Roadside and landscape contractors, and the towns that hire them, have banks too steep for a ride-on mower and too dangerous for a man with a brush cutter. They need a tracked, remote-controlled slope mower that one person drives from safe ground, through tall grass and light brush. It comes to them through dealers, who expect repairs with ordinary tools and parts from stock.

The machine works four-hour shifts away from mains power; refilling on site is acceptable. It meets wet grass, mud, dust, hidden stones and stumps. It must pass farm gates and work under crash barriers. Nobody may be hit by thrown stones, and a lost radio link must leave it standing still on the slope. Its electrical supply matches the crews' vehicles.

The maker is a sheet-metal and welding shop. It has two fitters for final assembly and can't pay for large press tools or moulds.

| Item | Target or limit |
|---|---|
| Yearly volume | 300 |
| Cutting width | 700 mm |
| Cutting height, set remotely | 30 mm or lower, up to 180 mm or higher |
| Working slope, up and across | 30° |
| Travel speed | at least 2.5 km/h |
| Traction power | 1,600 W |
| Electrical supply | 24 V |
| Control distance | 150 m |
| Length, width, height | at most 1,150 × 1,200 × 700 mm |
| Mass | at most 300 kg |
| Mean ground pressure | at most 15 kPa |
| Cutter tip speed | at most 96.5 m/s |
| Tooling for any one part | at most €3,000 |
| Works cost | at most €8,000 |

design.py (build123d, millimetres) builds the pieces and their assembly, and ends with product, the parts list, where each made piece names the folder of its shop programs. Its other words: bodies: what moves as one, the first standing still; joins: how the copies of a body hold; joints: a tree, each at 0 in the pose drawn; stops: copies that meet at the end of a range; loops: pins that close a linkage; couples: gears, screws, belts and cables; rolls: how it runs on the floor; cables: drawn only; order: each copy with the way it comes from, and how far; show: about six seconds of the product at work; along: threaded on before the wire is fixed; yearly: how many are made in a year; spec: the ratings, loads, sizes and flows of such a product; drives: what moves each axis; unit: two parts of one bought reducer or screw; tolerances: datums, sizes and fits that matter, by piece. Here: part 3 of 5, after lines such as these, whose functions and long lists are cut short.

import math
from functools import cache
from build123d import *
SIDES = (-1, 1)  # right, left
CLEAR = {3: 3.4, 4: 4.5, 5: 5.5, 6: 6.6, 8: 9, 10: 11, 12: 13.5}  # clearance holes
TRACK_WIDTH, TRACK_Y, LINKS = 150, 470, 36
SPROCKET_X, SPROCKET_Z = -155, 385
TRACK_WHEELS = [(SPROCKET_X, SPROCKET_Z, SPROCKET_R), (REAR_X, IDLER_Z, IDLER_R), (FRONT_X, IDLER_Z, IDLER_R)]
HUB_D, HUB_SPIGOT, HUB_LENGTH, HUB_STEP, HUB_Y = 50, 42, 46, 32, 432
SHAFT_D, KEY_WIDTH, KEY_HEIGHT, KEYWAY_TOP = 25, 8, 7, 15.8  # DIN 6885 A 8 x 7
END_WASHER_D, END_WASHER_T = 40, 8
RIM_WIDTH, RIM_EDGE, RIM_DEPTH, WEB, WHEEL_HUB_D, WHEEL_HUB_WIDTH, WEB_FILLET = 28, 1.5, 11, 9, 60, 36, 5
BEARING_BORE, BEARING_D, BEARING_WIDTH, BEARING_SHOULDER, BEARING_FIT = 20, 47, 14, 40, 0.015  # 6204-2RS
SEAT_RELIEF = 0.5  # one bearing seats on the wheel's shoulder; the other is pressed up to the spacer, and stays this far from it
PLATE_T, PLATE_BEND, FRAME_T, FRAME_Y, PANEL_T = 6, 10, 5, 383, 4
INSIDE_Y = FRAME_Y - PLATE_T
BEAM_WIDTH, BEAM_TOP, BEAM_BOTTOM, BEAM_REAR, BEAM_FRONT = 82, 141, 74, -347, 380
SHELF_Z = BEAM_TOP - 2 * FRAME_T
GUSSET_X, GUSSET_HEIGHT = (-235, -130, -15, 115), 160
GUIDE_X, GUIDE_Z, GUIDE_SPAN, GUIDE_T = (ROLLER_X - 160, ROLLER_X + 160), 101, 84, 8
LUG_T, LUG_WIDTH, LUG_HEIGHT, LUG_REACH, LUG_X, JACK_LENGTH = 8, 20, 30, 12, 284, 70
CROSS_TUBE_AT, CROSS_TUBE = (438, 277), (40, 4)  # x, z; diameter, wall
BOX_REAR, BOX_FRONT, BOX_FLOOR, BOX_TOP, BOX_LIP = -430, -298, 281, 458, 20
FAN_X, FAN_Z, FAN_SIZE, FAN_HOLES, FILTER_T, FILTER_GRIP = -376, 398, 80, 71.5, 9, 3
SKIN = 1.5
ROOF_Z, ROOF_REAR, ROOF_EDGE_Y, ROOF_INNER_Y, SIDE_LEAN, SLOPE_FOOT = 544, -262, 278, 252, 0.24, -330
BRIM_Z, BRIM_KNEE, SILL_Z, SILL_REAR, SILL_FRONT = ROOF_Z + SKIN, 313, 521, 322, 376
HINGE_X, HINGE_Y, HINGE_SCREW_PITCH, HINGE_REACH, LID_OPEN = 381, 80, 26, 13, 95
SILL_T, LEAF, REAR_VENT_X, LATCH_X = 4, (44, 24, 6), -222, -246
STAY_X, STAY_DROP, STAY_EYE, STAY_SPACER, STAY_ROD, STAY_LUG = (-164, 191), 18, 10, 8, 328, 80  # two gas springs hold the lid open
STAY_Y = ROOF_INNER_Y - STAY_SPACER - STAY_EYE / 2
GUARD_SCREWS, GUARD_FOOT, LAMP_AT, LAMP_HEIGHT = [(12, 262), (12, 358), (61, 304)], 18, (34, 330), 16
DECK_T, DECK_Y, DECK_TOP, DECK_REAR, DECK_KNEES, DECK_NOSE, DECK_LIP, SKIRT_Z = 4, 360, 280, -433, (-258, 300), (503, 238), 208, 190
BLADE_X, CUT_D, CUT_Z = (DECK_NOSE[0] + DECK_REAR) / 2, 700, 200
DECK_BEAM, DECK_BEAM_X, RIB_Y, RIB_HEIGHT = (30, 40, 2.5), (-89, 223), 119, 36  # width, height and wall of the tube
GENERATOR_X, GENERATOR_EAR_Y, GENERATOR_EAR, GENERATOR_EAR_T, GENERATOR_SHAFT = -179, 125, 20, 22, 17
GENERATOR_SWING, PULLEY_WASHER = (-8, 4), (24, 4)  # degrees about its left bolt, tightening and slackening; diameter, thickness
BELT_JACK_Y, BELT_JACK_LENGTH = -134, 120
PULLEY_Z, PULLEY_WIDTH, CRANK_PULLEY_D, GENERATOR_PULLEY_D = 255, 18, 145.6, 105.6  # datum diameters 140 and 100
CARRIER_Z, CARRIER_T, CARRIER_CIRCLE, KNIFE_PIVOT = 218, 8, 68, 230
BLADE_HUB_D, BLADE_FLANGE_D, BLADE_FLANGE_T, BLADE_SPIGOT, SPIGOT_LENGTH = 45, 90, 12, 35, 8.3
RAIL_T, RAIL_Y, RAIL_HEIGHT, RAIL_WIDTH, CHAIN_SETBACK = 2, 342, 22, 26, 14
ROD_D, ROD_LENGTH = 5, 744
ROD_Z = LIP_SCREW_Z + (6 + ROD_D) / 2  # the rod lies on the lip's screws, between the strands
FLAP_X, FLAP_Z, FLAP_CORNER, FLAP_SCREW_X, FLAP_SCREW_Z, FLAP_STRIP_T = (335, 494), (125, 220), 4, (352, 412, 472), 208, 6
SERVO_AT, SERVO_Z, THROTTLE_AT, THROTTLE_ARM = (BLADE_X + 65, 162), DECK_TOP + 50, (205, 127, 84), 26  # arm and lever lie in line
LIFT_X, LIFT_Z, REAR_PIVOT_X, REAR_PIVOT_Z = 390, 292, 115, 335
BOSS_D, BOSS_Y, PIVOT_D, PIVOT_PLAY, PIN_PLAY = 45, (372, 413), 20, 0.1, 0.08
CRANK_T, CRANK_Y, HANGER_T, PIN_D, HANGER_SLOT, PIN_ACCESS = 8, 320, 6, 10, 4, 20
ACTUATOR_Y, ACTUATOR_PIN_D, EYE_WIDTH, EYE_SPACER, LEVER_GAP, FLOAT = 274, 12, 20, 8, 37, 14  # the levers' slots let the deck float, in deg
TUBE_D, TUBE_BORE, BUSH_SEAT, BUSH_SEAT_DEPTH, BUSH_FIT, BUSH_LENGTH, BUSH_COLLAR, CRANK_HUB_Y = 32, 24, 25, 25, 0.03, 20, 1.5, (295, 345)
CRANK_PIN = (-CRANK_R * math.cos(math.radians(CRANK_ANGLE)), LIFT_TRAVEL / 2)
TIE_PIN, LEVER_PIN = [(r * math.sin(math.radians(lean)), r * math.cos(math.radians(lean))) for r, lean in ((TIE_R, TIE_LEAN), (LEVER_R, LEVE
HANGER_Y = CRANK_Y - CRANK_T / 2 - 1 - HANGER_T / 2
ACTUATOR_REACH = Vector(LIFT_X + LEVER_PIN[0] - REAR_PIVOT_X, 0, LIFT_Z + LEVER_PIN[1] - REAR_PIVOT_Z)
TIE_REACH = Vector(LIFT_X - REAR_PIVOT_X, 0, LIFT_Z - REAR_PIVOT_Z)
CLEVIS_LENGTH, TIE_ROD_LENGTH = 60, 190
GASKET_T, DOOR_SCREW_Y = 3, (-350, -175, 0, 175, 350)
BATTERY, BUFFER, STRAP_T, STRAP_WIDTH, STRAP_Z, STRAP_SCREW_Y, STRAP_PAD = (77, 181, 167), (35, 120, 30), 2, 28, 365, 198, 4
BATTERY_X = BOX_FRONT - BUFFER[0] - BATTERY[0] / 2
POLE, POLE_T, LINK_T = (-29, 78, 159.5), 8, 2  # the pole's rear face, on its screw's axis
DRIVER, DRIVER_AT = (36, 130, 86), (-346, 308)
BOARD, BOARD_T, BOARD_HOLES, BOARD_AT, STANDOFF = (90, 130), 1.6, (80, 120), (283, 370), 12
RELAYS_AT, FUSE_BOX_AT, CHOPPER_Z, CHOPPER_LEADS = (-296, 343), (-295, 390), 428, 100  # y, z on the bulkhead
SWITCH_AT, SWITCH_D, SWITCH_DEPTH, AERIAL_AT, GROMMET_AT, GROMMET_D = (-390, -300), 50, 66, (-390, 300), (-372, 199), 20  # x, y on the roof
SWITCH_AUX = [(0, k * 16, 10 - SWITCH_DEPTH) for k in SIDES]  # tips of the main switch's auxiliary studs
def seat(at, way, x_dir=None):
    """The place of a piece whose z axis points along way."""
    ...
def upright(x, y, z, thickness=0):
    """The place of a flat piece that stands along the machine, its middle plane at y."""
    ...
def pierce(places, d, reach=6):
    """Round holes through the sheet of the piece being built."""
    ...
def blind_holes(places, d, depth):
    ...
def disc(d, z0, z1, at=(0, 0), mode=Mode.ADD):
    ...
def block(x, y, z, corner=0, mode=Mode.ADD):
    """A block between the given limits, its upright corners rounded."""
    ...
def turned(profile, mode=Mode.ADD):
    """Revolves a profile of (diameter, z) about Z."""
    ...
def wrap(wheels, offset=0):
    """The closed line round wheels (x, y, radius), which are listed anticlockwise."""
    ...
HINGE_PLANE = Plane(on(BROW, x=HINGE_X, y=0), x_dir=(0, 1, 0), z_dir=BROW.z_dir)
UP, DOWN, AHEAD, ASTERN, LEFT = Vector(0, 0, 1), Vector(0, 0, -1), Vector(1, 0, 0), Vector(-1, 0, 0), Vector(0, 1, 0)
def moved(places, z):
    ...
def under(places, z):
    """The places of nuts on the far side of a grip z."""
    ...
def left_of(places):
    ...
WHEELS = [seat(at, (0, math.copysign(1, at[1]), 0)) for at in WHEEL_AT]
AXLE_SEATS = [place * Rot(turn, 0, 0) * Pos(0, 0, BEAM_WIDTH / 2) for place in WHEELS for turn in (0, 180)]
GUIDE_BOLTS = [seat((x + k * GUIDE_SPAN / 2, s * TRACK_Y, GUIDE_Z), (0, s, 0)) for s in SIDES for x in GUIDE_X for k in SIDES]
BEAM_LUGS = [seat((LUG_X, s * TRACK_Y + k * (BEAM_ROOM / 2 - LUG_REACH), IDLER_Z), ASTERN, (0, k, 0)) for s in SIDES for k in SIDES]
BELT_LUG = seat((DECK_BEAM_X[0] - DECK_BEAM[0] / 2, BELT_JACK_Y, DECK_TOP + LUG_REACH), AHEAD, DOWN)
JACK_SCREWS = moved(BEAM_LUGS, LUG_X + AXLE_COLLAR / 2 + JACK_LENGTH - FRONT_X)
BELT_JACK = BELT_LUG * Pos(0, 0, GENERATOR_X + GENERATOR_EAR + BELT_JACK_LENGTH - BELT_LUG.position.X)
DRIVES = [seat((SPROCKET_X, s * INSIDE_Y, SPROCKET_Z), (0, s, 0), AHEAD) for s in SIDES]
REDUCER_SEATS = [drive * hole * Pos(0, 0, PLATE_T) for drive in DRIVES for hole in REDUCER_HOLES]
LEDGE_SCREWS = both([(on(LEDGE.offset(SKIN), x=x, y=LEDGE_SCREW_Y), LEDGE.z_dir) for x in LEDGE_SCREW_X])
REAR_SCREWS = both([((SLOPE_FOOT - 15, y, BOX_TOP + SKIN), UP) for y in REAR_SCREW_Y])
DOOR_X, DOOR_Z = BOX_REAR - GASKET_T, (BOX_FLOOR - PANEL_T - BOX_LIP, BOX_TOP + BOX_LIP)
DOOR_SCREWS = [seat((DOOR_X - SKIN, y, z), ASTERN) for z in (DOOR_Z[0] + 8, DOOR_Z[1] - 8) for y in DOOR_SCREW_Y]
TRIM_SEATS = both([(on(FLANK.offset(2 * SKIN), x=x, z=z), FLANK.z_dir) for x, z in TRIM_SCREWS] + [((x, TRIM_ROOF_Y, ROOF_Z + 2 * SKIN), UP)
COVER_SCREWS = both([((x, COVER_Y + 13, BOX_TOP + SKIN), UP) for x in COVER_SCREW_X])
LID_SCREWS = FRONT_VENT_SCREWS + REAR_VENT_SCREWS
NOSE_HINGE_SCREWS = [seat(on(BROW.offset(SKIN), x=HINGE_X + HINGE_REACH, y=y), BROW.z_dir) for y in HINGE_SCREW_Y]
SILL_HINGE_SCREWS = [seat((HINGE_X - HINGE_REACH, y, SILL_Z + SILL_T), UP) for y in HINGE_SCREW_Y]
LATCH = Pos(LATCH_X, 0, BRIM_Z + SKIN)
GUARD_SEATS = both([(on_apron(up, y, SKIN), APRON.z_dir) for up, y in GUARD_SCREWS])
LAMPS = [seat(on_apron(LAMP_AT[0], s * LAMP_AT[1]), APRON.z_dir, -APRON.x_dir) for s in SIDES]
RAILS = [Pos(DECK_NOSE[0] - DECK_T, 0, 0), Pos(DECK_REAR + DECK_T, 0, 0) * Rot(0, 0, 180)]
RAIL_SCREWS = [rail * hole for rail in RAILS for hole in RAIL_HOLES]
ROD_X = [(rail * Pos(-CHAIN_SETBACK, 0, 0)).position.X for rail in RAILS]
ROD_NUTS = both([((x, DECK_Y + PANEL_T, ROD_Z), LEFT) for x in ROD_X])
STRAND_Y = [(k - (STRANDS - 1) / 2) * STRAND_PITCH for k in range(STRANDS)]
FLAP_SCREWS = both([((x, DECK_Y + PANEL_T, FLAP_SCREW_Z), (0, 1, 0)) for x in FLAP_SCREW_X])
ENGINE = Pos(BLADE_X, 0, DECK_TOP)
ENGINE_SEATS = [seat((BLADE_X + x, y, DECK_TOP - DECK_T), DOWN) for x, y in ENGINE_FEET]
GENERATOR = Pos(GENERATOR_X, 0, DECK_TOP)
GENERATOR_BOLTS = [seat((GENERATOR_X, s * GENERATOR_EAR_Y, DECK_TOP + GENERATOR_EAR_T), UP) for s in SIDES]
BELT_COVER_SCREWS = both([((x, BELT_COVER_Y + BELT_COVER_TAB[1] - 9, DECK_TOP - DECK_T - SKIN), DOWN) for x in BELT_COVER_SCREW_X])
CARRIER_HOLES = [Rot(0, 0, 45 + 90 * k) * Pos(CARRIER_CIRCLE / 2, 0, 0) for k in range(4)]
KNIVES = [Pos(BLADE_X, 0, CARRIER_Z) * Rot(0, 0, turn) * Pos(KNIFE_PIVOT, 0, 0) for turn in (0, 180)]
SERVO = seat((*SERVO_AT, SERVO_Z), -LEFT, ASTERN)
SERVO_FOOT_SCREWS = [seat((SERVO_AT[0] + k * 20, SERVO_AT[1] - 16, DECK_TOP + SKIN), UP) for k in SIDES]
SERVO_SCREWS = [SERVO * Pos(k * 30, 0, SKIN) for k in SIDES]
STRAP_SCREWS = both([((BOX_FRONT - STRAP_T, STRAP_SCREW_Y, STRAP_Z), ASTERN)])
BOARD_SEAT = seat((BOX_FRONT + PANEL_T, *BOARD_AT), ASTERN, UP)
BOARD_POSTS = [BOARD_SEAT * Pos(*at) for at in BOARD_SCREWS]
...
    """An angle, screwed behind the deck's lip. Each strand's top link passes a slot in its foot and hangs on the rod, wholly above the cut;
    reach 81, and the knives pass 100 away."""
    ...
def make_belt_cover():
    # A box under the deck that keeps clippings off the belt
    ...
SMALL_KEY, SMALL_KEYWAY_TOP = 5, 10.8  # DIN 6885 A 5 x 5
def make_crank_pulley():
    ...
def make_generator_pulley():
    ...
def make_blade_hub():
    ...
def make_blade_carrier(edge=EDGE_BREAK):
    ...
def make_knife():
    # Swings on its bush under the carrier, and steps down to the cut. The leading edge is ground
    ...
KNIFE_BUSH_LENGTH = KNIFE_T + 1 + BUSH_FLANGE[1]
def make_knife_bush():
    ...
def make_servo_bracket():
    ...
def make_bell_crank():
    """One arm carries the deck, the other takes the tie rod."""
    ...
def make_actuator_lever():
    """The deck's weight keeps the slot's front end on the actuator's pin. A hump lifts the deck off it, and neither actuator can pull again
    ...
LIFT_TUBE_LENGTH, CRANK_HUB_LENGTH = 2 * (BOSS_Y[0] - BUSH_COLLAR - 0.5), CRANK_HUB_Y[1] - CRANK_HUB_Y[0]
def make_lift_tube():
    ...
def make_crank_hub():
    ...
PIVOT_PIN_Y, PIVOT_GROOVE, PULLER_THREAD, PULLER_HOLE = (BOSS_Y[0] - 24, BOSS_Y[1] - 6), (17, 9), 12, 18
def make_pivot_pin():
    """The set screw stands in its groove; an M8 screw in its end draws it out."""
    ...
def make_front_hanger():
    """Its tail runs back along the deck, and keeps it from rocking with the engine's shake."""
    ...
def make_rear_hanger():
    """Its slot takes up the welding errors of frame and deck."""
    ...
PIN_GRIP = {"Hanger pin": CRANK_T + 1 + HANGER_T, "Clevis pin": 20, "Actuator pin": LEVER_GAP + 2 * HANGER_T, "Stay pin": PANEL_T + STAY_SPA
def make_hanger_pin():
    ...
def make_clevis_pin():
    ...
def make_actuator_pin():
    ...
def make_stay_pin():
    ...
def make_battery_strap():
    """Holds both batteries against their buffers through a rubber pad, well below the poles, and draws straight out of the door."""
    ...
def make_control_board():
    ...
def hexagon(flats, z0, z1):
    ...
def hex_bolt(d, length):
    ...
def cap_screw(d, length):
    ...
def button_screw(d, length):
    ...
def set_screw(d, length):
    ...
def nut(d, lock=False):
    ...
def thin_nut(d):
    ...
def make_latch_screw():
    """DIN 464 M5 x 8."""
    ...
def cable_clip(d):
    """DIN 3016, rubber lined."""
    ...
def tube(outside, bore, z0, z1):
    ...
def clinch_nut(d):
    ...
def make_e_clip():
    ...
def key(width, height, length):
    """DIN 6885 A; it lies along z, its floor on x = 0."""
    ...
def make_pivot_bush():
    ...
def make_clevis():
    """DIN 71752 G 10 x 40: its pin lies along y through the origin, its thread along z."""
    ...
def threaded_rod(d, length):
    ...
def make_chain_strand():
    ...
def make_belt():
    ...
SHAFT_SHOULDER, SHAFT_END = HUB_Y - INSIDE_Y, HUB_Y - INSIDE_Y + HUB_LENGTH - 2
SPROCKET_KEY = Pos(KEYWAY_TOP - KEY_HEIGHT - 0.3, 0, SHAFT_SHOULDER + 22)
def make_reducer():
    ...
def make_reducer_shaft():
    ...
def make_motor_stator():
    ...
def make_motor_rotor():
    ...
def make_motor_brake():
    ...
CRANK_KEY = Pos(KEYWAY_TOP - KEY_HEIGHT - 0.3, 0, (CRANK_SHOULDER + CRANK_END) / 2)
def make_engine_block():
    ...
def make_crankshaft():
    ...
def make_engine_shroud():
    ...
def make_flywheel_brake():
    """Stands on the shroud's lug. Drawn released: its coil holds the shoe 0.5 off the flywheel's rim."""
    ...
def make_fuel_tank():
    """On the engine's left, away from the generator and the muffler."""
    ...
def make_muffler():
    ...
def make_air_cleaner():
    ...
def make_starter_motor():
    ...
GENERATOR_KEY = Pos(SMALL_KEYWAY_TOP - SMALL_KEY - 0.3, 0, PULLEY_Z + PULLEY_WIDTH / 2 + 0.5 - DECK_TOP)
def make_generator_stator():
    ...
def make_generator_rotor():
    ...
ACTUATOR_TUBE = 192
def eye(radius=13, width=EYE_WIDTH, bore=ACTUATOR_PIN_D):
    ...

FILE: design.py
def make_actuator_body():
    with BuildPart() as body:
        block((-12, 12), (-EYE_WIDTH / 2, EYE_WIDTH / 2), (0, 20))
        eye()
        block((-20, 58), (-20, 20), (19, 48), 16)
        block((-17, 17), (-17, 17), (48, ACTUATOR_TUBE), 12)
        disc(38, 48, 128, (38, 0))
        disc(20.1, 54, ACTUATOR_TUBE, mode=Mode.SUBTRACT)
    return body.part


def make_actuator_rod():
    with BuildPart() as rod:
        disc(20, -152, 0)
        eye()
    return rod.part


# Gas spring: z runs from the rod's eye on the hood to the tube's eye on the lid. Its piston meets the rod guide when the lid is open.
STAY_FOOT, STAY_HEAD = (Vector(x, 0, z - STAY_DROP) for x, z in zip(STAY_X, (ROOF_Z, BRIM_Z)))
LID_PIN = Vector(HINGE_X, 0, SILL_Z)
STAY_SHUT, STAY_OPEN = ((LID_PIN + (STAY_HEAD - LID_PIN).rotate(Axis.Y, turn) - STAY_FOOT).length for turn in (0, LID_OPEN))


def make_gas_spring_rod():
    with BuildPart() as rod:
        disc(8, 0, STAY_ROD)
        disc(15.9, STAY_ROD - 8, STAY_ROD)
        eye(9, STAY_EYE, PIN_D)
    return rod.part


def make_gas_spring():
    guide = STAY_ROD - 8 - STAY_OPEN
    with BuildPart() as barrel:
        turned([(0, 0), (8, 0), (8, -18), (18, -20), (18, guide - 12), (8.1, guide - 12), (8.1, guide), (16, guide), (16, -23), (0, -23)])
        eye(9, STAY_EYE, PIN_D)
    return barrel.part


def make_servo_case():
    with BuildPart() as case:
        block((-36, 36), (-15, 15), (-46, 0), 4)
        blind_holes([Pos(k * 30, 0, 0) for k in SIDES], 5, 12)
        blind_holes([Pos()], 8.05, 12)
    return case.part


def spindle_arm():
    """The servo's arm, and the lever on the carburettor that it pulls."""
    with BuildPart() as lever:
        disc(8, -12, 7)
        add(Pos(0, 0, 7) * Solid.extrude(Face(wrap([(0, 0, 8), (0, -THROTTLE_ARM, 4)])), UP * 3))
    return lever.part


def hinge_leaf(fixed):
    """The origin lies on the pin, which runs along y."""
    plane = Plane(Pos(-HINGE_X, 0, -SILL_Z) * HINGE_PLANE.location) if fixed else Plane((0, 0, 0), x_dir=(0, -1, 0), z_dir=UP)
    screws = NOSE_HINGE_SCREWS if fixed else SILL_HINGE_SCREWS
    with BuildPart() as leaf:
        with BuildSketch(plane):
            with Locations((0, -1)):
                Rectangle(*LEAF[:2], align=(Align.CENTER, Align.MAX))
        extrude(amount=-LEAF[2])
        with Locations(Rot(90, 0, 0)):
            Cylinder(4, 46, mode=Mode.SUBTRACT)
        for y, length in ((-15, 14), (15, 14)) if fixed else ((0, 15.8),):
            with Locations(Pos(0, y, 0) * Rot(90, 0, 0)):
                Cylinder(3.5, length)
            with BuildSketch(plane.shift_origin(plane.origin + Vector(0, y, 0))):
                with Locations((0, -1)):
                    Rectangle(length, 8, align=(Align.CENTER, Align.MAX))
            extrude(amount=-LEAF[2])
        if fixed:
            add(seat((0, -9, 0), (0, 1, 0)) * Solid.make_cylinder(1.5, 18))
        else:
            pierce([Rot(90, 0, 0)], 3.05, 9)
        pierce([Pos(-HINGE_X, -HINGE_Y, -SILL_Z) * place for place in left_of(screws)], 5, 12)
    return leaf.part


def feet(name):
    """Of a unit that stands on z = 0: one for an M4 screw at each end."""
    for k in SIDES:
        block(sorted(k * (UNIT_SPAN[name] / 2 + reach) for reach in (-8, 6)), (-7, 7), (0, UNIT_FOOT), 3)
    pierce([Pos(k * UNIT_SPAN[name] / 2, 0, 0) for k in SIDES], CLEAR[4])


def inserts(name):
    """Of a unit that is screwed on from below: two M5 threads."""
    return [seat((k * UNIT_SPAN[name] / 2, 0, 0), DOWN) for k in SIDES]


def floor_unit(name, length, width, height):
    block((-length / 2, length / 2), (-width / 2, width / 2), (0, height), 3)
    blind_holes(inserts(name), 5, 9)


def make_motor_driver():
    with BuildPart() as driver:
        floor_unit("Motor driver", *DRIVER[1:], DRIVER[0] - 10)
        for k in range(6):  # cooling fins
            block((-DRIVER[1] / 2 + 4, DRIVER[1] / 2 - 4), (-38 + 9 * k, -35 + 9 * k), (DRIVER[0] - 10, DRIVER[0]))
        block((-58, 58), (16, 38), (DRIVER[0] - 10, DRIVER[0]), 2)  # terminals and plugs
    return driver.part


def make_contactor():
    with BuildPart() as contactor:
        floor_unit("Contactor", 48, 48, 14)
        disc(46, 14, 56)
        for k in SIDES:
            disc(8, 56, 66, (k * 13, 0))
    return contactor.part


def make_relay_block():
    with BuildPart() as relays:
        block((-64, 64), (-17, 17), (0, 18), 3)
        feet("Relay block")
        for k in range(4):
            block((-61 + 31 * k, -33 + 31 * k), (-14, 14), (18, 44), 2)
    return relays.part


def make_fuse_holder():
    with BuildPart() as holder:
        floor_unit("Fuse holder", 84, 24, 22)
        for k in SIDES:
            disc(8, 22, 32, (k * 28, 0))
    return holder.part


def make_fuse_box():
    with BuildPart() as box:
        block((-55, 55), (-23, 23), (0, 30), 3)
        feet("Fuse box")
    return box.part


def make_brake_chopper():
    """In the engine's cooling air; its two leads pass the bulkhead in sleeves."""
    with BuildPart() as chopper:
        block((-140, 140), (-22, 22), (0, 16), 2)
        for k in range(6):  # cooling fins
            block((-140, 140), (-21.5 + 8 * k, -18.5 + 8 * k), (16, 30))
        for k in SIDES:
            disc(12, -PANEL_T - 2, 0, (k * CHOPPER_LEADS, 0))
        feet("Brake chopper")
    return chopper.part


def make_earth_bar():
    with BuildPart() as bar:
        floor_unit("Earth bar", 84, 20, 12)
        for k in range(4):
            disc(6, 12, 24, (-30 + 20 * k, 0))
    return bar.part


def make_receiver():
    with BuildPart() as receiver:
        floor_unit("Receiver", 48, 26, 16)
    return receiver.part


def make_lamp():
    with BuildPart() as lamp:
        block((-8, 8), (-26, 26), (0, LAMP_HEIGHT), 2)
        disc(8.5, -PANEL_T - 2, 0)  # the lead's sleeve
        pierce([Pos(0, k * UNIT_SPAN["Lamp"] / 2, 0) for k in SIDES], CLEAR[4], LAMP_HEIGHT)
    return lamp.part


POLES = [seat((POLE[0], k * POLE[1], POLE[2]), ASTERN, UP) for k in SIDES]


def make_battery():
    with BuildPart() as battery:
        Box(*BATTERY, align=(Align.CENTER, Align.CENTER, Align.MIN))
        fillet(battery.edges(), 3)
        for k in SIDES:
            block((-BATTERY[0] / 2, POLE[0] + 15), (k * POLE[1] - 14, k * POLE[1] + 14), (BATTERY[2] - 14, BATTERY[2]), mode=Mode.SUBTRACT)
            block((POLE[0], POLE[0] + POLE_T), (k * POLE[1] - 6, k * POLE[1] + 6), (BATTERY[2] - 14, BATTERY[2] - 2))
        blind_holes(POLES, 5, POLE_T)
    return battery.part


def make_pole_boot():
    """Pushed onto the pole screw's head; its hood covers pole, lug and link."""
    with BuildPart() as boot:
        block((-6, 8.5), (-12, 12), (0, 5))
        block((6.5, 8.5), (-12, 12), (-12, 0))
        disc(9.3, 0, 3, mode=Mode.SUBTRACT)
    return boot.part


def make_battery_link():
    with BuildPart() as link:
        with BuildSketch():
            SlotCenterToCenter(BATTERY[1] - 2 * POLE[1], 12, rotation=90)
            with GridLocations(0, BATTERY[1] - 2 * POLE[1], 1, 2):
                Circle(CLEAR[6] / 2, mode=Mode.SUBTRACT)
        extrude(amount=LINK_T)
    return link.part


def make_battery_pad():
    with BuildPart() as pad:
        block((-12.5, 12.5), (-170, 170), (0, STRAP_PAD))
    return pad.part


def make_battery_buffer():
    with BuildPart() as buffer:
        block((-BUFFER[2] / 2, BUFFER[2] / 2), (-BUFFER[1] / 2, BUFFER[1] / 2), (0, BUFFER[0]))
    return buffer.part


def make_door_gasket():
    """Lies on both lips and on the side plates' edges."""
    height, width = DOOR_Z[1] - DOOR_Z[0], 15
    with BuildPart() as gasket:
        with BuildSketch(Plane.YZ.offset(DOOR_X)):
            with Locations((0, sum(DOOR_Z) / 2)):
                Rectangle(2 * FRAME_Y, height)
                Rectangle(2 * (FRAME_Y - width), height - 2 * width, mode=Mode.SUBTRACT)
        extrude(amount=GASKET_T)
        pierce(DOOR_SCREWS, CLEAR[5])
    return gasket.part


def make_grommet():
    with BuildPart() as grommet:
        turned([(14, 2), (GROMMET_D + 2, 2), (GROMMET_D + 3, 0), (GROMMET_D, 0), (GROMMET_D, -PANEL_T), (GROMMET_D + 2, -PANEL_T), (GROMMET_D - 1, -PANEL_T - 3), (14, -PANEL_T - 3)])
    return grommet.part


def make_air_filter():
    """x points up. Its louvres shed water and mud downward, in front of a filter mat."""
    half = FAN_SIZE / 2 + 6
    with BuildPart() as housing:
        block((-half, half), (-half, half), (0, FILTER_T), 5)
        with Locations(*[Pos(12 * k, 0, FILTER_T / 2) * Rot(0, -45, 0) for k in range(-2, 3)]):
            Box(5, 60, 2 * FILTER_T + 2, mode=Mode.SUBTRACT)
        pierce([Pos(*corner) for corner in FAN_CORNERS], CLEAR[4], FILTER_T)
        blind_holes([Pos(*corner, FILTER_T) for corner in FAN_CORNERS], 8.5, FILTER_T - FILTER_GRIP)
    return housing.part

def make_fan():
    with BuildPart() as fan:
        block((-FAN_SIZE / 2, FAN_SIZE / 2), (-FAN_SIZE / 2, FAN_SIZE / 2), (0, 25), 4)
        disc(FAN_SIZE - 4, 0, 25, mode=Mode.SUBTRACT)
        disc(32, 2, 25)
        with PolarLocations(26, 7):
            with Locations(Pos(0, 0, 13) * Rot(40, 0, 0)):
                Box(23, 18, 1.5)
        with PolarLocations(0, 2, angular_range=180):
            with Locations((0, 0, 24)):
                Box(FAN_SIZE - 2, 4, 2)
        pierce([Pos(*corner) for corner in FAN_CORNERS], CLEAR[4], 25)
    return fan.part


def panel_part(d, depth, head):
    """A threaded barrel for a round panel hole; head is its profile above the panel."""
    with BuildPart() as piece:
        turned([(0, -depth), (d - 2, -depth), (d - 2, -12), (d, -12), (d, 0), *head])
    return piece.part


def make_stop_button():
    return panel_part(22, 38, [(30, 0), (30, 10), (20, 12), (20, 18), (40, 19), (40, 25), (30, 30), (0, 31)])


def make_main_switch():
    with BuildPart() as switch:
        turned([(0, 20 - SWITCH_DEPTH), (SWITCH_D, 20 - SWITCH_DEPTH), (SWITCH_D, 0), (SWITCH_D + 8, 0), (SWITCH_D + 8, 6), (SWITCH_D - 6, 12), (18, 12), (18, 16), (0, 16)])
        block((-6, 6), (-24, 24), (15, 30), 4)
        for k in SIDES:
            disc(10, -SWITCH_DEPTH, 20 - SWITCH_DEPTH, (k * 14, 0))
        for x, y, tip in SWITCH_AUX:
            disc(5, tip, 20 - SWITCH_DEPTH, (x, y))
        feet("Main switch")
    return switch.part


def make_gauge():
    with BuildPart() as gauge:
        block((-25, 25), (-15.5, 15.5), (0, 3), 2)
        block((-22.5, 22.5), (-13, 13), (-20, 0))
        block((-23.2, 23.2), (-6, 6), (-6, -SKIN))  # snap barbs
    return gauge.part


def cable_gland(d, bore, flats):
    with BuildPart() as gland:
        turned([(bore, -8), (d, -8), (d, 0), (d - 0.8, 0), (d - 0.8, 5.5), (flats + 2, 5.5), (flats + 2, 19), (d - 0.8, 25), (bore, 25)])
        hexagon(flats, 0, 3.5)
        disc(bore, 0, 3.5, mode=Mode.SUBTRACT)
    return gland.part


def panel_nut(d):
    with BuildPart() as piece:
        hexagon(d + 5, 0, 4)
        disc(d, 0, 4, mode=Mode.SUBTRACT)
    return piece.part


# ---------------------------------------------------------------- places of the moving pieces
def outward(point, shift):
    """A place that looks away from the middle plane, shift further out than point."""
    out = LEFT * math.copysign(1, point.Y)
    return seat(point + out * shift, out, UP)


def inward(point, shift):
    return outward(point, shift) * Rot(180, 0, 0)


LIFT, REAR_PIVOT = Vector(LIFT_X, 0, LIFT_Z), Vector(REAR_PIVOT_X, 0, REAR_PIVOT_Z)
PIVOTS = [pivot + Vector(0, s * CRANK_Y, 0) for pivot in (LIFT, REAR_PIVOT) for s in SIDES]
HANGER_EYES = [p + Vector(CRANK_PIN[0], 0, CRANK_PIN[1]) for p in PIVOTS]
TIE_EYES = [p + Vector(TIE_PIN[0], 0, TIE_PIN[1]) for p in PIVOTS]
ACTUATOR_EYES = [REAR_PIVOT + Vector(0, s * ACTUATOR_Y, 0) for s in SIDES]
ROD_EYES = [p + ACTUATOR_REACH for p in ACTUATOR_EYES]
TIE_WAY, ACTUATOR_WAY = TIE_REACH.normalized(), ACTUATOR_REACH.normalized()
HANGER_PINS = [inward(p, CRANK_T / 2) for p in HANGER_EYES]
CLEVIS_PINS = [inward(p, PIN_GRIP["Clevis pin"] / 2) for p in TIE_EYES]
ACTUATOR_PINS = [outward(p, -PIN_GRIP["Actuator pin"] / 2) for p in ROD_EYES]
STAY_EYES = [end + LEFT * s * STAY_Y for end in (STAY_FOOT, STAY_HEAD) for s in SIDES]
STAY_WAY, STAY_REACH = (STAY_HEAD - STAY_FOOT).normalized(), STAY_EYE / 2 + STAY_SPACER + PANEL_T
STAY_PINS = [inward(p, STAY_REACH) for p in STAY_EYES[:2]] + [outward(p, -STAY_REACH) for p in STAY_EYES[2:]]
STUBS = [outward(p, STUB_COLLAR_Y - CRANK_Y) for p in PIVOTS[2:]]
EYE_SPACERS = [place(p, 0) * Pos(0, 0, (EYE_WIDTH + LEVER_GAP - 2 * EYE_SPACER) / 4) for p in ROD_EYES for place in (inward, outward)]
CLIPS = [*moved(HANGER_PINS, PIN_GRIP["Hanger pin"] + 0.5), *moved(CLEVIS_PINS, PIN_GRIP["Clevis pin"] + 0.5), *moved(ACTUATOR_PINS, PIN_GRIP["Actuator pin"] + 0.5),
         *(inward(p, -EYE_WIDTH / 2 - 0.4) for p in ACTUATOR_EYES), *moved(STAY_PINS, PIN_GRIP["Stay pin"] + 0.5)]
CLEVISES = [seat(p, TIE_WAY * way, TIE_WAY.cross(LEFT)) for p, way in zip(TIE_EYES, (-1, -1, 1, 1))]
BOSSES = [outward(p, BOSS_Y[0] - CRANK_Y) * Rot(0, 0, 180) for p in PIVOTS[:2]] + [inward(p, INSIDE_Y + BOSS_NECK - CRANK_Y) for p in PIVOTS[2:]]
BUSHES = [outward(p, LIFT_TUBE_LENGTH / 2 - CRANK_Y) for p in PIVOTS[:2]] + [place
        for p in PIVOTS[2:] for place in (outward(p, CRANK_HUB_Y[1] - CRANK_Y), inward(p, CRANK_HUB_Y[0] - CRANK_Y))]
BOSS_SCREWS = [boss * seat((groove[0] / 2 + 12, 0, BOSS_SCREW_Z), AHEAD) for boss, groove in zip(BOSSES, 2 * [PIVOT_GROOVE] + 2 * [STUB_GROOVE])]
SPROCKET_PHASE = -math.degrees(math.atan2((wrap(TRACK_WHEELS) @ 0).Y - SPROCKET_Z, (wrap(TRACK_WHEELS) @ 0).X - SPROCKET_X))
OUTPUTS = [drive * Rot(0, 0, s * SPROCKET_PHASE) for drive, s in zip(DRIVES, SIDES)]
BEARINGS = [place * Rot(turn, 0, 0) * Pos(0, 0, SPACER_LENGTH / 2) for place in WHEELS for turn in (0, 180)]
CARRIER_BOLTS = [Pos(BLADE_X, 0, CARRIER_Z) * hole * Rot(180, 0, 0) for hole in CARRIER_HOLES]
THROTTLE_LEVER = ENGINE * seat(THROTTLE_AT, DOWN, AHEAD)
HINGES = [Pos(HINGE_X, s * HINGE_Y, SILL_Z) for s in SIDES]
BATTERIES = [Pos(BATTERY_X, s * BATTERY[1] / 2, BOX_FLOOR) for s in SIDES]
BATTERY_POLES = [battery * pole for battery in BATTERIES for pole in POLES]  # plus, the two that are linked, minus
POLE_SCREWS = [BATTERY_POLES[0], *moved(BATTERY_POLES[1:3], LINK_T), BATTERY_POLES[3]]
LEVER_Y = [s * ACTUATOR_Y + k * (LEVER_GAP + HANGER_T) / 2 for s in SIDES for k in SIDES]
BLADE_WASHER = Pos(BLADE_X, 0, CARRIER_Z + CARRIER_T - SPIGOT_LENGTH - END_WASHER_T)
BOX_NUTS = under(REAR_SCREWS, SKIN + PANEL_T) + under(STRAP_SCREWS, STRAP_T + PANEL_T)
DOOR_NUTS = under(DOOR_SCREWS, SKIN + GASKET_T + PANEL_T) + under(COVER_SCREWS, SKIN + PANEL_T)
PANEL_NUTS = under([*TRIM_SEATS, LATCH], 2 * SKIN)
RAIL_NUTS = under(RAIL_SCREWS, DECK_T + RAIL_T)
FAN_NUTS = under(FILTER_SCREWS, FILTER_GRIP + PLATE_T) + under(FAN_SCREWS, FILTER_GRIP + PLATE_T + 25)
GLAND_NUTS = under([*GLAND_SEATS, AERIAL], PANEL_T) + under([ON_PANEL["lamp"], ON_PANEL["overvoltage"]], SKIN)

if __name__ == "__main__":
    track, beam, gusset, lug, boss, stub = make_track(), make_track_beam(), make_gusset(), make_tension_lug(), make_shaft_boss(), make_crank_stub()
    idler, roller, axle, sleeve, spacer, guide, guide_spacer = make_idler(), make_road_roller(), make_wheel_axle(), make_axle_sleeve(), make_bearing_spacer(), make_track_guide(), make_guide_spacer()
    inner_ring, outer_ring = tube(28.6, BEARING_BORE, 0, BEARING_WIDTH), tube(BEARING_D, 29.2, 0, BEARING_WIDTH)
    reducer, reducer_shaft, stator, rotor, brake = make_reducer(), make_reducer_shaft(), make_motor_stator(), make_motor_rotor(), make_motor_brake()
    sprocket, sprocket_hub, sprocket_key, end_washer = make_sprocket(), make_sprocket_hub(), key(KEY_WIDTH, KEY_HEIGHT, 36), make_end_washer()
    crank, lever, crank_hub, bush, pivot_pin = make_bell_crank(), make_actuator_lever(), make_crank_hub(), make_pivot_bush(), make_pivot_pin()
    hanger_pin, clevis_pin, actuator_pin, clip, clevis, tie_rod = make_hanger_pin(), make_clevis_pin(), make_actuator_pin(), make_e_clip(), make_clevis(), threaded_rod(10,
            TIE_ROD_LENGTH)
    actuator_body, actuator_rod, front_hanger, rear_hanger = make_actuator_body(), make_actuator_rod(), make_front_hanger(), make_rear_hanger()
    deck_side, flap, flap_strip, rail, curtain_rod, strand = make_deck_side(), make_corner_flap(), make_flap_strip(), make_curtain_rail(), threaded_rod(ROD_D,
            ROD_LENGTH), make_chain_strand()
    knife, knife_bush, fixed_leaf, moving_leaf = make_knife(), make_knife_bush(), hinge_leaf(True), hinge_leaf(False)
    battery, boot, buffer, driver, lamp, air_filter = make_battery(), make_pole_boot(), make_battery_buffer(), make_motor_driver(), make_lamp(), make_air_filter()
    gland, gland_nut, motor_gland, motor_gland_nut, standoff = cable_gland(16, 11, 19), panel_nut(16), cable_gland(20, 14, 24), panel_nut(20), tube(4.2, 3, 0, STANDOFF)
    deck_beam, deck_rib, eye_spacer = make_deck_beam(), make_deck_rib(), tube(20, ACTUATOR_PIN_D + 0.2, 0, EYE_SPACER)
    axle_screw, guide_bolt, jack_screw, m10x20, m10x40, knife_bolt = cap_screw(12, 25), cap_screw(10, 100), hex_bolt(8, JACK_LENGTH), hex_bolt(10, 20), hex_bolt(10,
            40), hex_bolt(12, 25)
    m3x6, m4x6, m4x8, m4x16, m4x20, m4x40 = (button_screw(*size) for size in ((3, 6), (4, 6), (4, 8), (4, 16), (4, 20), (4, 40)))
    m5x8, m5x10, m5x12, m6x12, m6x16, m6x25 = (button_screw(*size) for size in ((5, 8), (5, 10), (5, 12), (6, 12), (6, 16), (6, 25)))
    lock_nut_4, rod_nut, boss_screw, small_clip, large_clip = nut(4, True), nut(ROD_D, True), set_screw(8, 12), cable_clip(5), cable_clip(9)
    stay_lug, stay_pin, stay_spacer, gas_spring, gas_spring_rod = make_stay_lug(), make_stay_pin(), tube(18, 10.2, 0, STAY_SPACER), make_gas_spring(), make_gas_spring_rod()
    washer_10, washer_12, nut_10, lock_nut_10, thin_nut_12 = tube(20, 10.5, 0, 2), tube(24, 13, 0, 2.5), nut(10), nut(10, True), thin_nut(12)
    clinch_4, clinch_5, clinch_6, sprocket_screw = clinch_nut(4), clinch_nut(5), clinch_nut(6), cap_screw(10, 25)
    assembly = Compound(children=[
        Pos() * make_right_side_plate(),  # Right side plate-1
        Pos() * make_left_side_plate(),  # Left side plate-1
        Pos() * make_apron(),  # Apron-1
        upright(CROSS_TUBE_AT[0], 0, CROSS_TUBE_AT[1]) * make_cross_tube(),  # Cross tube-1
        Pos() * make_box_tray(),  # Box tray-1
        Pos() * make_bulkhead(),  # Bulkhead-1
        *[Pos(0, s * TRACK_Y, 0) * beam for s in SIDES],  # Track beam
        *[seat((x - s * FRAME_T / 2, s * FRAME_Y, SHELF_Z), (s, 0, 0), (0, s, 0)) * gusset for s in SIDES for x in GUSSET_X],  # Gusset
        *[place * lug for place in [*BEAM_LUGS, BELT_LUG]],  # Tension lug
        *[place * jack_screw for place in JACK_SCREWS],  # Tension screw, nylon patch
        BELT_JACK * hex_bolt(8, BELT_JACK_LENGTH),  # Belt tension screw, nylon patch-1
        *[place * boss for place in BOSSES],  # Shaft boss
        *[place * stub for place in STUBS],  # Crank stub
        *[upright(0, s * TRACK_Y, 0) * track for s in SIDES],  # Track
        *[WHEELS[k] * Pos(0, 0, SEAT_RELIEF / 2) * idler for k in (0, 2, 3, 5)],  # Idler
        *[WHEELS[k] * Pos(0, 0, SEAT_RELIEF / 2) * roller for k in (1, 4)],  # Road roller
        *[place * outer_ring for place in BEARINGS],  # 2RS bearing outer ring
        *[place * inner_ring for place in BEARINGS],  # 2RS bearing inner ring
        *[place * axle for place in WHEELS],  # Wheel axle
        *[place * spacer for place in moved(WHEELS, -SPACER_LENGTH / 2)],  # Bearing spacer
        *[place * sleeve for place in moved(WHEELS, WHEEL_HUB_WIDTH / 2)],  # Axle sleeve
        *[place * washer_12 for place in AXLE_SEATS],  # Axle washer
        *[place * axle_screw for place in moved(AXLE_SEATS, 2.5)],  # Axle screw, thread lock
        *[upright(x, s * TRACK_Y, GUIDE_Z, GUIDE_T) * guide for s in SIDES for x in GUIDE_X],  # Track guide
        *[place * guide_spacer for place in GUIDE_BOLTS],  # Guide spacer
        *[place * washer_10 for place in moved(GUIDE_BOLTS, BEAM_WIDTH / 2)],  # Guide washer
        *[place * guide_bolt for place in moved(GUIDE_BOLTS, BEAM_WIDTH / 2 + 2)],  # Guide bolt
        *[place * lock_nut_10 for place in under(GUIDE_BOLTS, BEAM_WIDTH / 2)],  # Guide nut
        *[place * reducer for place in DRIVES],  # Drive reducer
        *[place * Rot(0, 0, 90 * s) * stator for place, s in zip(DRIVES, SIDES)],  # Drive motor stator
        *[place * rotor for place in DRIVES],  # Drive motor rotor
        *[place * brake for place in DRIVES],  # Drive brake
        *[place * reducer_shaft for place in OUTPUTS],  # Reducer shaft
        *[place * m10x20 for place in REDUCER_SEATS],  # Reducer bolt, thread lock
        *[place * SPROCKET_KEY * sprocket_key for place in OUTPUTS],  # Sprocket key
        *[place * sprocket_hub for place in moved(OUTPUTS, SHAFT_SHOULDER)],  # Sprocket hub
        *[place * sprocket for place in moved(OUTPUTS, SHAFT_SHOULDER + HUB_STEP)],  # Sprocket
        *[place * end_washer for place in [*moved(OUTPUTS, SHAFT_SHOULDER + HUB_LENGTH), BLADE_WASHER]],  # End washer
        *[place * sprocket_screw for place in moved(OUTPUTS, SHAFT_SHOULDER + HUB_LENGTH + END_WASHER_T)],  # Sprocket screw, thread lock
        upright(LIFT_X, 0, LIFT_Z) * make_lift_tube(),  # Lift tube-1
        *[upright(*p, CRANK_T) * crank for p in PIVOTS],  # Bell crank
        *[upright(LIFT_X, y, LIFT_Z, HANGER_T) * lever for y in LEVER_Y],  # Actuator lever
        *[upright(REAR_PIVOT_X, s * sum(CRANK_HUB_Y) / 2, REAR_PIVOT_Z) * crank_hub for s in SIDES],  # Crank hub
        *[place * bush for place in BUSHES],  # Pivot bush
        *[place * pivot_pin for place in moved(BOSSES[:2], PIVOT_PIN_Y[0] - BOSS_Y[0])],  # Pivot pin
        *[place * boss_screw for place in BOSS_SCREWS],  # Pivot set screw, thread lock
        *[place * clevis for place in CLEVISES],  # Clevis
        *[seat(p - TIE_WAY * (TIE_REACH.length - TIE_ROD_LENGTH) / 2, TIE_WAY) * tie_rod for p in TIE_EYES[:2]],  # Tie rod
        *[place * nut_10 for place in moved(CLEVISES, CLEVIS_LENGTH)],  # Tie rod nut
        *[seat(p, ACTUATOR_WAY, ACTUATOR_WAY.cross(LEFT)) * actuator_body for p in ACTUATOR_EYES],  # Lift actuator
        *[seat(p, ACTUATOR_WAY, ACTUATOR_WAY.cross(LEFT)) * actuator_rod for p in ROD_EYES],  # Actuator rod
        *[place * hanger_pin for place in HANGER_PINS],  # Hanger pin
        *[place * clevis_pin for place in CLEVIS_PINS],  # Clevis pin
        *[place * actuator_pin for place in ACTUATOR_PINS],  # Actuator pin
        *[place * eye_spacer for place in EYE_SPACERS],  # Eye spacer
        *[place * clip for place in CLIPS],  # Pin clip
        Pos() * make_deck_top(),  # Deck top-1
        *[upright(0, s * (DECK_Y + PANEL_T / 2), 0, PANEL_T) * deck_side for s in SIDES],  # Deck side
        *[upright(x, 0, DECK_TOP + DECK_BEAM[1] / 2) * deck_beam for x in DECK_BEAM_X],  # Deck beam
        *[upright(sum(DECK_BEAM_X) / 2, s * RIB_Y, DECK_TOP, HANGER_T) * deck_rib for s in SIDES],  # Deck rib
        *[upright(p.X, math.copysign(HANGER_Y, p.Y), p.Z, HANGER_T) * front_hanger for p in HANGER_EYES[:2]],  # Front hanger
        *[upright(p.X, math.copysign(HANGER_Y, p.Y), p.Z, HANGER_T) * rear_hanger for p in HANGER_EYES[2:]],  # Rear hanger
        *[upright(0, s * (DECK_Y - PANEL_T / 2), 0, PANEL_T) * flap for s in SIDES],  # Corner flap
        *[upright(0, s * (DECK_Y - PANEL_T - FLAP_STRIP_T / 2), 0, FLAP_STRIP_T) * flap_strip for s in SIDES],  # Flap strip
        *[place * m6x16 for place in FLAP_SCREWS],  # Flap screw, thread lock
        *[place * rail for place in RAILS],  # Curtain rail
        *[place * clinch_6 for place in RAIL_NUTS],  # Rail nut
        *[place * m6x25 for place in RAIL_SCREWS],  # Rail screw, thread lock
        *[upright(x, -ROD_LENGTH / 2, ROD_Z) * curtain_rod for x in ROD_X],  # Curtain rod
        *[place * rod_nut for place in ROD_NUTS],  # Rod nut
        *[place * Pos(-CHAIN_SETBACK, y, ROD_Z) * strand for place in RAILS for y in STRAND_Y],  # Chain strand
        ENGINE * make_engine_block(),  # Engine block-1
        ENGINE * make_crankshaft(),  # Crankshaft-1
        ENGINE * make_engine_shroud(),  # Engine shroud-1
        ENGINE * make_flywheel_brake(),  # Flywheel brake-1
        ENGINE * make_fuel_tank(),  # Fuel tank-1
        ENGINE * make_muffler(),  # Muffler-1
        ENGINE * make_air_cleaner(),  # Air cleaner-1
        THROTTLE_LEVER * spindle_arm(),  # Throttle lever-1
        ENGINE * make_starter_motor(),  # Starter motor-1
        *[place * m10x20 for place in ENGINE_SEATS],  # Engine bolt, thread lock
        ENGINE * CRANK_KEY * key(KEY_WIDTH, KEY_HEIGHT, 45),  # Crank key-1
        Pos(BLADE_X, 0, PULLEY_Z) * make_crank_pulley(),  # Crank pulley-1
        Pos(BLADE_X, 0, CARRIER_Z + CARRIER_T) * make_blade_hub(),  # Blade hub-1
        Pos(BLADE_X, 0, CARRIER_Z) * make_blade_carrier(),  # Blade carrier-1
        *[place * m10x20 for place in CARRIER_BOLTS],  # Carrier bolt, thread lock
        BLADE_WASHER * Rot(180, 0, 0) * hex_bolt(9.525, 38.1),  # Centre bolt-1
        *[place * knife for place in KNIVES],  # Knife
        *[place * knife_bush for place in moved(KNIVES, -KNIFE_BUSH_LENGTH)],  # Knife bush
        *[place * knife_bolt for place in under(KNIVES, KNIFE_BUSH_LENGTH)],  # Knife bolt, thread lock
        *[place * thin_nut_12 for place in moved(KNIVES, CARRIER_T)],  # Knife nut
        GENERATOR * make_generator_stator(),  # Generator-1
        GENERATOR * make_generator_rotor(),  # Generator rotor-1
        *[place * m10x40 for place in GENERATOR_BOLTS],  # Generator bolt
        *[place * washer_10 for place in under(GENERATOR_BOLTS, GENERATOR_EAR_T + DECK_T)],  # Generator washer
        *[place * lock_nut_10 for place in under(GENERATOR_BOLTS, GENERATOR_EAR_T + DECK_T + 2)],  # Generator nut
        GENERATOR * GENERATOR_KEY * key(SMALL_KEY, SMALL_KEY, 14),  # Generator key-1
        Pos(GENERATOR_X, 0, PULLEY_Z) * make_generator_pulley(),  # Generator pulley-1
        seat((GENERATOR_X, 0, PULLEY_Z), DOWN) * make_pulley_washer(),  # Pulley washer-1
        seat((GENERATOR_X, 0, PULLEY_Z - PULLEY_WASHER[1]), DOWN) * m6x16,  # Pulley screw, thread lock-1
        Pos(0, 0, PULLEY_Z + PULLEY_WIDTH / 2) * make_belt(),  # Belt-1
        Pos() * make_belt_cover(),  # Belt cover-1
        *[place * clinch_6 for place in under(BELT_COVER_SCREWS, SKIN + DECK_T)],  # Belt cover nut
        *[place * m6x12 for place in BELT_COVER_SCREWS],  # Belt cover screw, thread lock
        Pos() * make_servo_bracket(),  # Servo bracket-1
        SERVO * make_servo_case(),  # Throttle servo-1
        SERVO * spindle_arm(),  # Servo arm-1
        *[place * m5x10 for place in SERVO_SCREWS],  # Servo screw, thread lock
        *[place * m4x6 for place in SERVO_FOOT_SCREWS],  # Servo bracket screw, thread lock
        Pos() * make_nose_top(),  # Nose top-1
        Pos() * make_hinge_bar(),  # Hinge bar-1
        Pos() * make_nose_front(),  # Nose front-1
        Pos() * make_right_lower_panel(),  # Right lower panel-1
        Pos() * make_left_lower_panel(),  # Left lower panel-1
        Pos() * make_right_mesh_panel(),  # Right mesh panel-1
        Pos() * make_left_mesh_panel(),  # Left mesh panel-1
        Pos() * make_rear_panel(),  # Rear panel-1
        *[place * clinch_6 for place in BOX_NUTS],  # Box nut
        *[place * m6x12 for place in LEDGE_SCREWS + REAR_SCREWS],  # Hood screw, thread lock
        Pos() * make_right_shoulder_panel(),  # Right shoulder panel-1
        Pos() * make_left_shoulder_panel(),  # Left shoulder panel-1
        *[place * clinch_5 for place in PANEL_NUTS],  # Panel nut
        *[place * m5x10 for place in TRIM_SEATS + COVER_SCREWS],  # Panel screw, thread lock
        Pos() * make_box_cover(),  # Box cover-1
        Pos() * make_door_gasket(),  # Door gasket-1
        Pos() * make_box_door(),  # Box door-1
        *[place * clinch_5 for place in DOOR_NUTS],  # Door nut
        *[place * m5x12 for place in DOOR_SCREWS],  # Door screw, nylon patch
        Pos() * make_lid(),  # Lid-1
        Pos() * make_right_lid_brim(),  # Right lid brim-1
        Pos() * make_left_lid_brim(),  # Left lid brim-1
        Pos() * make_lid_sill(),  # Lid sill-1
        Pos() * make_front_vent(),  # Front vent-1
        Pos() * make_rear_vent(),  # Rear vent-1
        *[place * clinch_4 for place in under(LID_SCREWS, 2 * SKIN)],  # Vent nut
        *[place * m4x8 for place in LID_SCREWS],  # Vent screw, thread lock
        *[place * fixed_leaf for place in HINGES],  # Hinge fixed leaf
        *[place * moving_leaf for place in HINGES],  # Hinge moving leaf
        *[place * m5x8 for place in NOSE_HINGE_SCREWS],  # Hinge screw, thread lock
        *[place * m5x10 for place in SILL_HINGE_SCREWS],  # Sill screw, thread lock
        *[upright(*(place * Pos(0, 0, PANEL_T / 2)).position, PANEL_T) * stay_lug for place in STAY_PINS],  # Stay lug
        *[place * stay_spacer for place in moved(STAY_PINS, PANEL_T)],  # Stay spacer
        *[place * stay_pin for place in STAY_PINS],  # Stay pin
        *[seat(p, STAY_WAY, LEFT.cross(STAY_WAY)) * gas_spring_rod for p in STAY_EYES[:2]],  # Gas spring rod

        *[seat(p, STAY_WAY, LEFT.cross(STAY_WAY)) * gas_spring for p in STAY_EYES[2:]],  # Gas spring
        LATCH * make_latch_screw(),  # Latch screw-1
        Pos() * make_right_lamp_guard(),  # Right lamp guard-1
        Pos() * make_left_lamp_guard(),  # Left lamp guard-1
        *[place * m4x6 for place in GUARD_SEATS],  # Guard screw, thread lock
        *[place * lamp for place in LAMPS],  # Lamp
        *[place * m4x20 for place in LAMP_SCREWS],  # Lamp screw, nylon patch
        *[place * battery for place in BATTERIES],  # Battery
        seat((BATTERY_X + POLE[0], 0, BOX_FLOOR + POLE[2]), ASTERN, UP) * make_battery_link(),  # Battery link-1
        *[place * m5x8 for place in POLE_SCREWS],  # Pole screw, nylon patch
        *[place * boot for place in POLE_SCREWS],  # Pole boot
        *[seat((BOX_FRONT, place.position.Y, STRAP_Z), ASTERN, UP) * buffer for place in BATTERIES],  # Battery buffer
        seat((BATTERY_X - BATTERY[0] / 2, 0, STRAP_Z), ASTERN, UP) * make_battery_pad(),  # Battery pad-1
        Pos() * make_battery_strap(),  # Battery strap-1
        *[place * m6x12 for place in STRAP_SCREWS],  # Strap screw, thread lock
        *[place * driver for place in DRIVERS],  # Motor driver
        FLOOR_UNITS["Contactor"] * make_contactor(),  # Contactor-1
        FLOOR_UNITS["Fuse holder"] * make_fuse_holder(),  # Fuse holder-1
        FLOOR_UNITS["Receiver"] * make_receiver(),  # Receiver-1
        FLOOR_UNITS["Earth bar"] * make_earth_bar(),  # Earth bar-1
        *[place * m5x10 for place in FLOOR_SCREWS],  # Floor screw, nylon patch
        WALL_UNITS["Relay block"] * make_relay_block(),  # Relay block-1
        WALL_UNITS["Fuse box"] * make_fuse_box(),  # Fuse box-1
        WALL_UNITS["Brake chopper"] * make_brake_chopper(),  # Brake chopper-1
        WALL_UNITS["Main switch"] * make_main_switch(),  # Main switch-1
        *[place * m4x8 for place in UNIT_SCREWS],  # Unit screw, nylon patch
        FAN * make_fan(),  # Fan-1
        *[place * air_filter for place in FILTERS],  # Air filter
        *[place * m4x16 for place in FILTER_SCREWS],  # Filter screw
        *[place * m4x40 for place in FAN_SCREWS],  # Fan screw
        *[place * lock_nut_4 for place in FAN_NUTS],  # Fan nut
        *[place * small_clip for place in LAMP_CLIPS + CONTROL_CLIPS],  # Small cable clip
        *[place * large_clip for place in POWER_CLIPS],  # Large cable clip
        *[place * m4x6 for place in CLIP_SCREWS],  # Clip screw, thread lock
        *[place * standoff for place in BOARD_POSTS],  # Board standoff
        BOARD_SEAT * Pos(0, 0, STANDOFF) * make_control_board(),  # Control board-1
        *[place * m3x6 for place in moved(BOARD_POSTS, STANDOFF + BOARD_T)],  # Board screw, nylon patch
        *[place * gland for place in GLAND_SEATS],  # Cable gland
        *[place * gland_nut for place in GLAND_NUTS],  # Gland nut
        *[place * motor_gland for place in MOTOR_GLANDS],  # Motor cable gland
        *[place * motor_gland_nut for place in under(MOTOR_GLANDS, PANEL_T)],  # Motor gland nut
        GROMMET * make_grommet(),  # Grommet-1
        under([ON_PANEL["stop"]], SKIN)[0] * panel_nut(22),  # Switch nut-1
        ON_PANEL["stop"] * make_stop_button(),  # Emergency stop button-1
        ON_PANEL["gauge"] * make_gauge(),  # Battery gauge-1
        ON_PANEL["lamp"] * panel_part(16, 22, [(19, 0), (19, 2), (13, 5), (0, 6)]),  # Generator lamp-1
        ON_PANEL["overvoltage"] * panel_part(16, 22, [(19, 0), (19, 2), (13, 2), (13, 5), (0, 5)]),  # Overvoltage switch-1
        AERIAL * panel_part(16, 14, [(22, 0), (20, 8), (10, 22), (8, 84), (0, 86)]),  # Aerial-1
    ])


# ---------------------------------------------------------------- product
def copies(piece, *numbers):
    return [f"{piece}-{n}" for n in numbers]


def first(piece, count):
    return copies(piece, *range(1, count + 1))


def put(names, way, travel):
    return {"put": [names] if isinstance(names, str) else names, "from": [round(v, 5) + 0 for v in Vector(way).normalized()], "travel": travel}


def fit(piece, places, travel, start=1, way=(0, 0, 1)):
    """Steps that bring copies in along an axis of their own; those that come the same way share a step."""
    steps = {}
    for k, place in enumerate(places):
        steps.setdefault(tuple(round(v, 5) + 0 for v in Plane(place).from_local_coords(way) - place.position), []).append(f"{piece}-{start + k}")
    return [put(names, direction, travel) for direction, names in steps.items()]


def group(name, base, *steps):
    return {"group": name, "steps": [{"put": base if isinstance(base, list) else [base]}, *steps]}


def made(name, material, finish, **more):
    return {name: {"folder": name.lower().replace(" ", "_"), "material": material, "finish": finish, **more}}


def tapped(d, places, depth, start=0):
    pitch = {4: 0.7, 5: 0.8, 6: 1, 8: 1.25, 9.525: 1.058, 10: 1.5, 12: 1.75, 16: 1.5, 20: 1.5, 22: 1.5}[d]
    return [{"male": False, "d": d, "pitch": pitch, "from": (place * Pos(0, 0, -start)).position, "to": (place * Pos(0, 0, -start - depth)).position} for place in places]


def barrel(d, length=12):
    return [{"male": True, "d": d, "pitch": 1.5, "from": [0, 0, 0], "to": [0, 0, -length]}]


def hinge(name, on_body, moves, at, axis=LEFT, **more):
    return {"name": name, "type": "hinge", "on": on_body, "moves": moves, "at": Vector(at), "axis": Vector(axis), **more}


S235, S355, DC01, C45 = "mild steel S235", "structural steel S355", "steel DC01", "steel C45"
TURNING_STEEL, WEAR_STEEL, ALLOY_STEEL = "free-cutting steel 11SMnPb30", "wear steel 450 HB", "alloy steel 42CrMo4"
BLACK, ANTHRACITE, SILVER, RED, ZINC = "#1b1c1e paint", "#2c313a paint", "#aab0ae paint", "#d9412e paint", "zinc steel"
GEARMOTOR = "gearmotor: planetary gearbox 40:1, brushless motor 24 V 800 W 3000 rpm with Hall encoder, spring-applied brake 4 N m"
PETROL_ENGINE = ("four-stroke petrol motor, 452 cc 13 hp, governor set and sealed at 2600 rpm, vertical shaft 25 mm, 24 V electric start, with tank, "
                 "spark-arresting muffler, air cleaner and spring-applied flywheel brake 10 N m with 24 V release")
ALTERNATOR = "alternator 28 V 2.5 kW with rectifier and regulator, excited through its field terminal"
ACTUATOR = "linear actuator 24 V 60 W, 1500 N, 100 mm stroke, self-locking lead screw, limit switches and potentiometer"
THROTTLE = "servo 24 V 2.5 N m with potentiometer, sealed"
LID_HINGE = "butt hinge 44 x 50 x 6, stainless, tapped M5"
GAS_SPRING = "gas spring 8/18, 60 N, 250 mm stroke, 600 mm extended, with eyes"
HAND = dict(zip(SIDES, ("right", "left")))
WHEEL_NAMES = [f"{HAND[s]} {wheel}" for s in SIDES for wheel in ("rear idler", "roller", "front idler")]
WHEEL_COPIES = ["Idler-1", "Road roller-1", "Idler-2", "Idler-3", "Road roller-2", "Idler-4"]
ENGINE_PARTS = copies("Engine block", 1) + ["Engine shroud-1", "Flywheel brake-1", "Fuel tank-1", "Muffler-1", "Air cleaner-1", "Starter motor-1"]

PIECES = {
    **made("Right side plate", S355, BLACK, threads=tapped(6, LEDGE_SCREWS[:2], PLATE_T, SKIN)), **made("Left side plate", S355, BLACK, threads=tapped(6, LEDGE_SCREWS[2:], PLATE_T, SKIN)),
    **made("Track beam", S235, BLACK), **made("Gusset", S235, BLACK), **made("Cross tube", S355, BLACK),
    **made("Apron", S355, BLACK, threads=tapped(4, GUARD_SEATS, PANEL_T, SKIN) + tapped(4, LAMP_SCREWS, PANEL_T, LAMP_HEIGHT)),
    **made("Bulkhead", S235, BLACK, threads=tapped(4, UNIT_SCREWS, PANEL_T, UNIT_FOOT)), **made("Box tray", S235, BLACK), **made("Box door", DC01, BLACK),
    **made("Tension lug", S235, BLACK), **made("Shaft boss", S235, BLACK), **made("Crank stub", ALLOY_STEEL, "blackened steel"),
    **made("Idler", "ductile iron", BLACK), **made("Road roller", "ductile iron", BLACK), **made("Wheel axle", C45, ZINC), **made("Axle sleeve", TURNING_STEEL, ZINC),
    **made("Bearing spacer", TURNING_STEEL, ZINC),
    **made("Track guide", S355, BLACK), **made("Guide spacer", S235, BLACK), **made("Sprocket", WEAR_STEEL, BLACK), **made("Sprocket hub", S355, BLACK),
    **made("End washer", WEAR_STEEL, ZINC), **made("Pulley washer", WEAR_STEEL, ZINC),
    **made("Lift tube", S355, BLACK), **made("Crank hub", S355, BLACK), **made("Bell crank", S355, BLACK), **made("Actuator lever", S355, BLACK),
    **made("Pivot pin", C45, "blackened steel"),
    **made("Hanger pin", C45, ZINC), **made("Clevis pin", C45, ZINC), **made("Actuator pin", C45, ZINC), **made("Stay pin", C45, ZINC),
    **made("Deck top", S235, BLACK), **made("Deck side", S235, BLACK), **made("Front hanger", S355, BLACK), **made("Rear hanger", S355, BLACK),
    **made("Deck beam", S235, BLACK), **made("Deck rib", S355, BLACK),
    **made("Corner flap", "rubber EPDM", "black rubber"), **made("Flap strip", S235, ZINC), **made("Curtain rail", DC01, BLACK),
    **made("Crank pulley", C45, ZINC), **made("Generator pulley", C45, ZINC), **made("Belt cover", DC01, BLACK), **made("Servo bracket", DC01, BLACK),
    **made("Blade hub", C45, ZINC), **made("Blade carrier", S355, BLACK), **made("Knife", WEAR_STEEL, BLACK),
    **made("Knife bush", ALLOY_STEEL, "blackened steel"),
    **made("Nose top", DC01, ANTHRACITE), **made("Nose front", DC01, BLACK), **made("Right lower panel", DC01, BLACK), **made("Left lower panel", DC01, BLACK),
    **made("Right mesh panel", DC01, BLACK), **made("Left mesh panel", DC01, BLACK), **made("Rear panel", DC01, BLACK),
    **made("Right shoulder panel", DC01, SILVER), **made("Left shoulder panel", DC01, SILVER), **made("Box cover", DC01, RED),
    **made("Lid", DC01, ANTHRACITE), **made("Right lid brim", DC01, ANTHRACITE), **made("Left lid brim", DC01, ANTHRACITE), **made("Lid sill", S235, ANTHRACITE),
    **made("Hinge bar", S235, ANTHRACITE), **made("Stay lug", S235, ANTHRACITE),
    **made("Front vent", DC01, RED), **made("Rear vent", DC01, RED),
    **made("Right lamp guard", DC01, BLACK), **made("Left lamp guard", DC01, BLACK), **made("Battery strap", DC01, BLACK), **made("Control board", "FR4", "green plastic"),
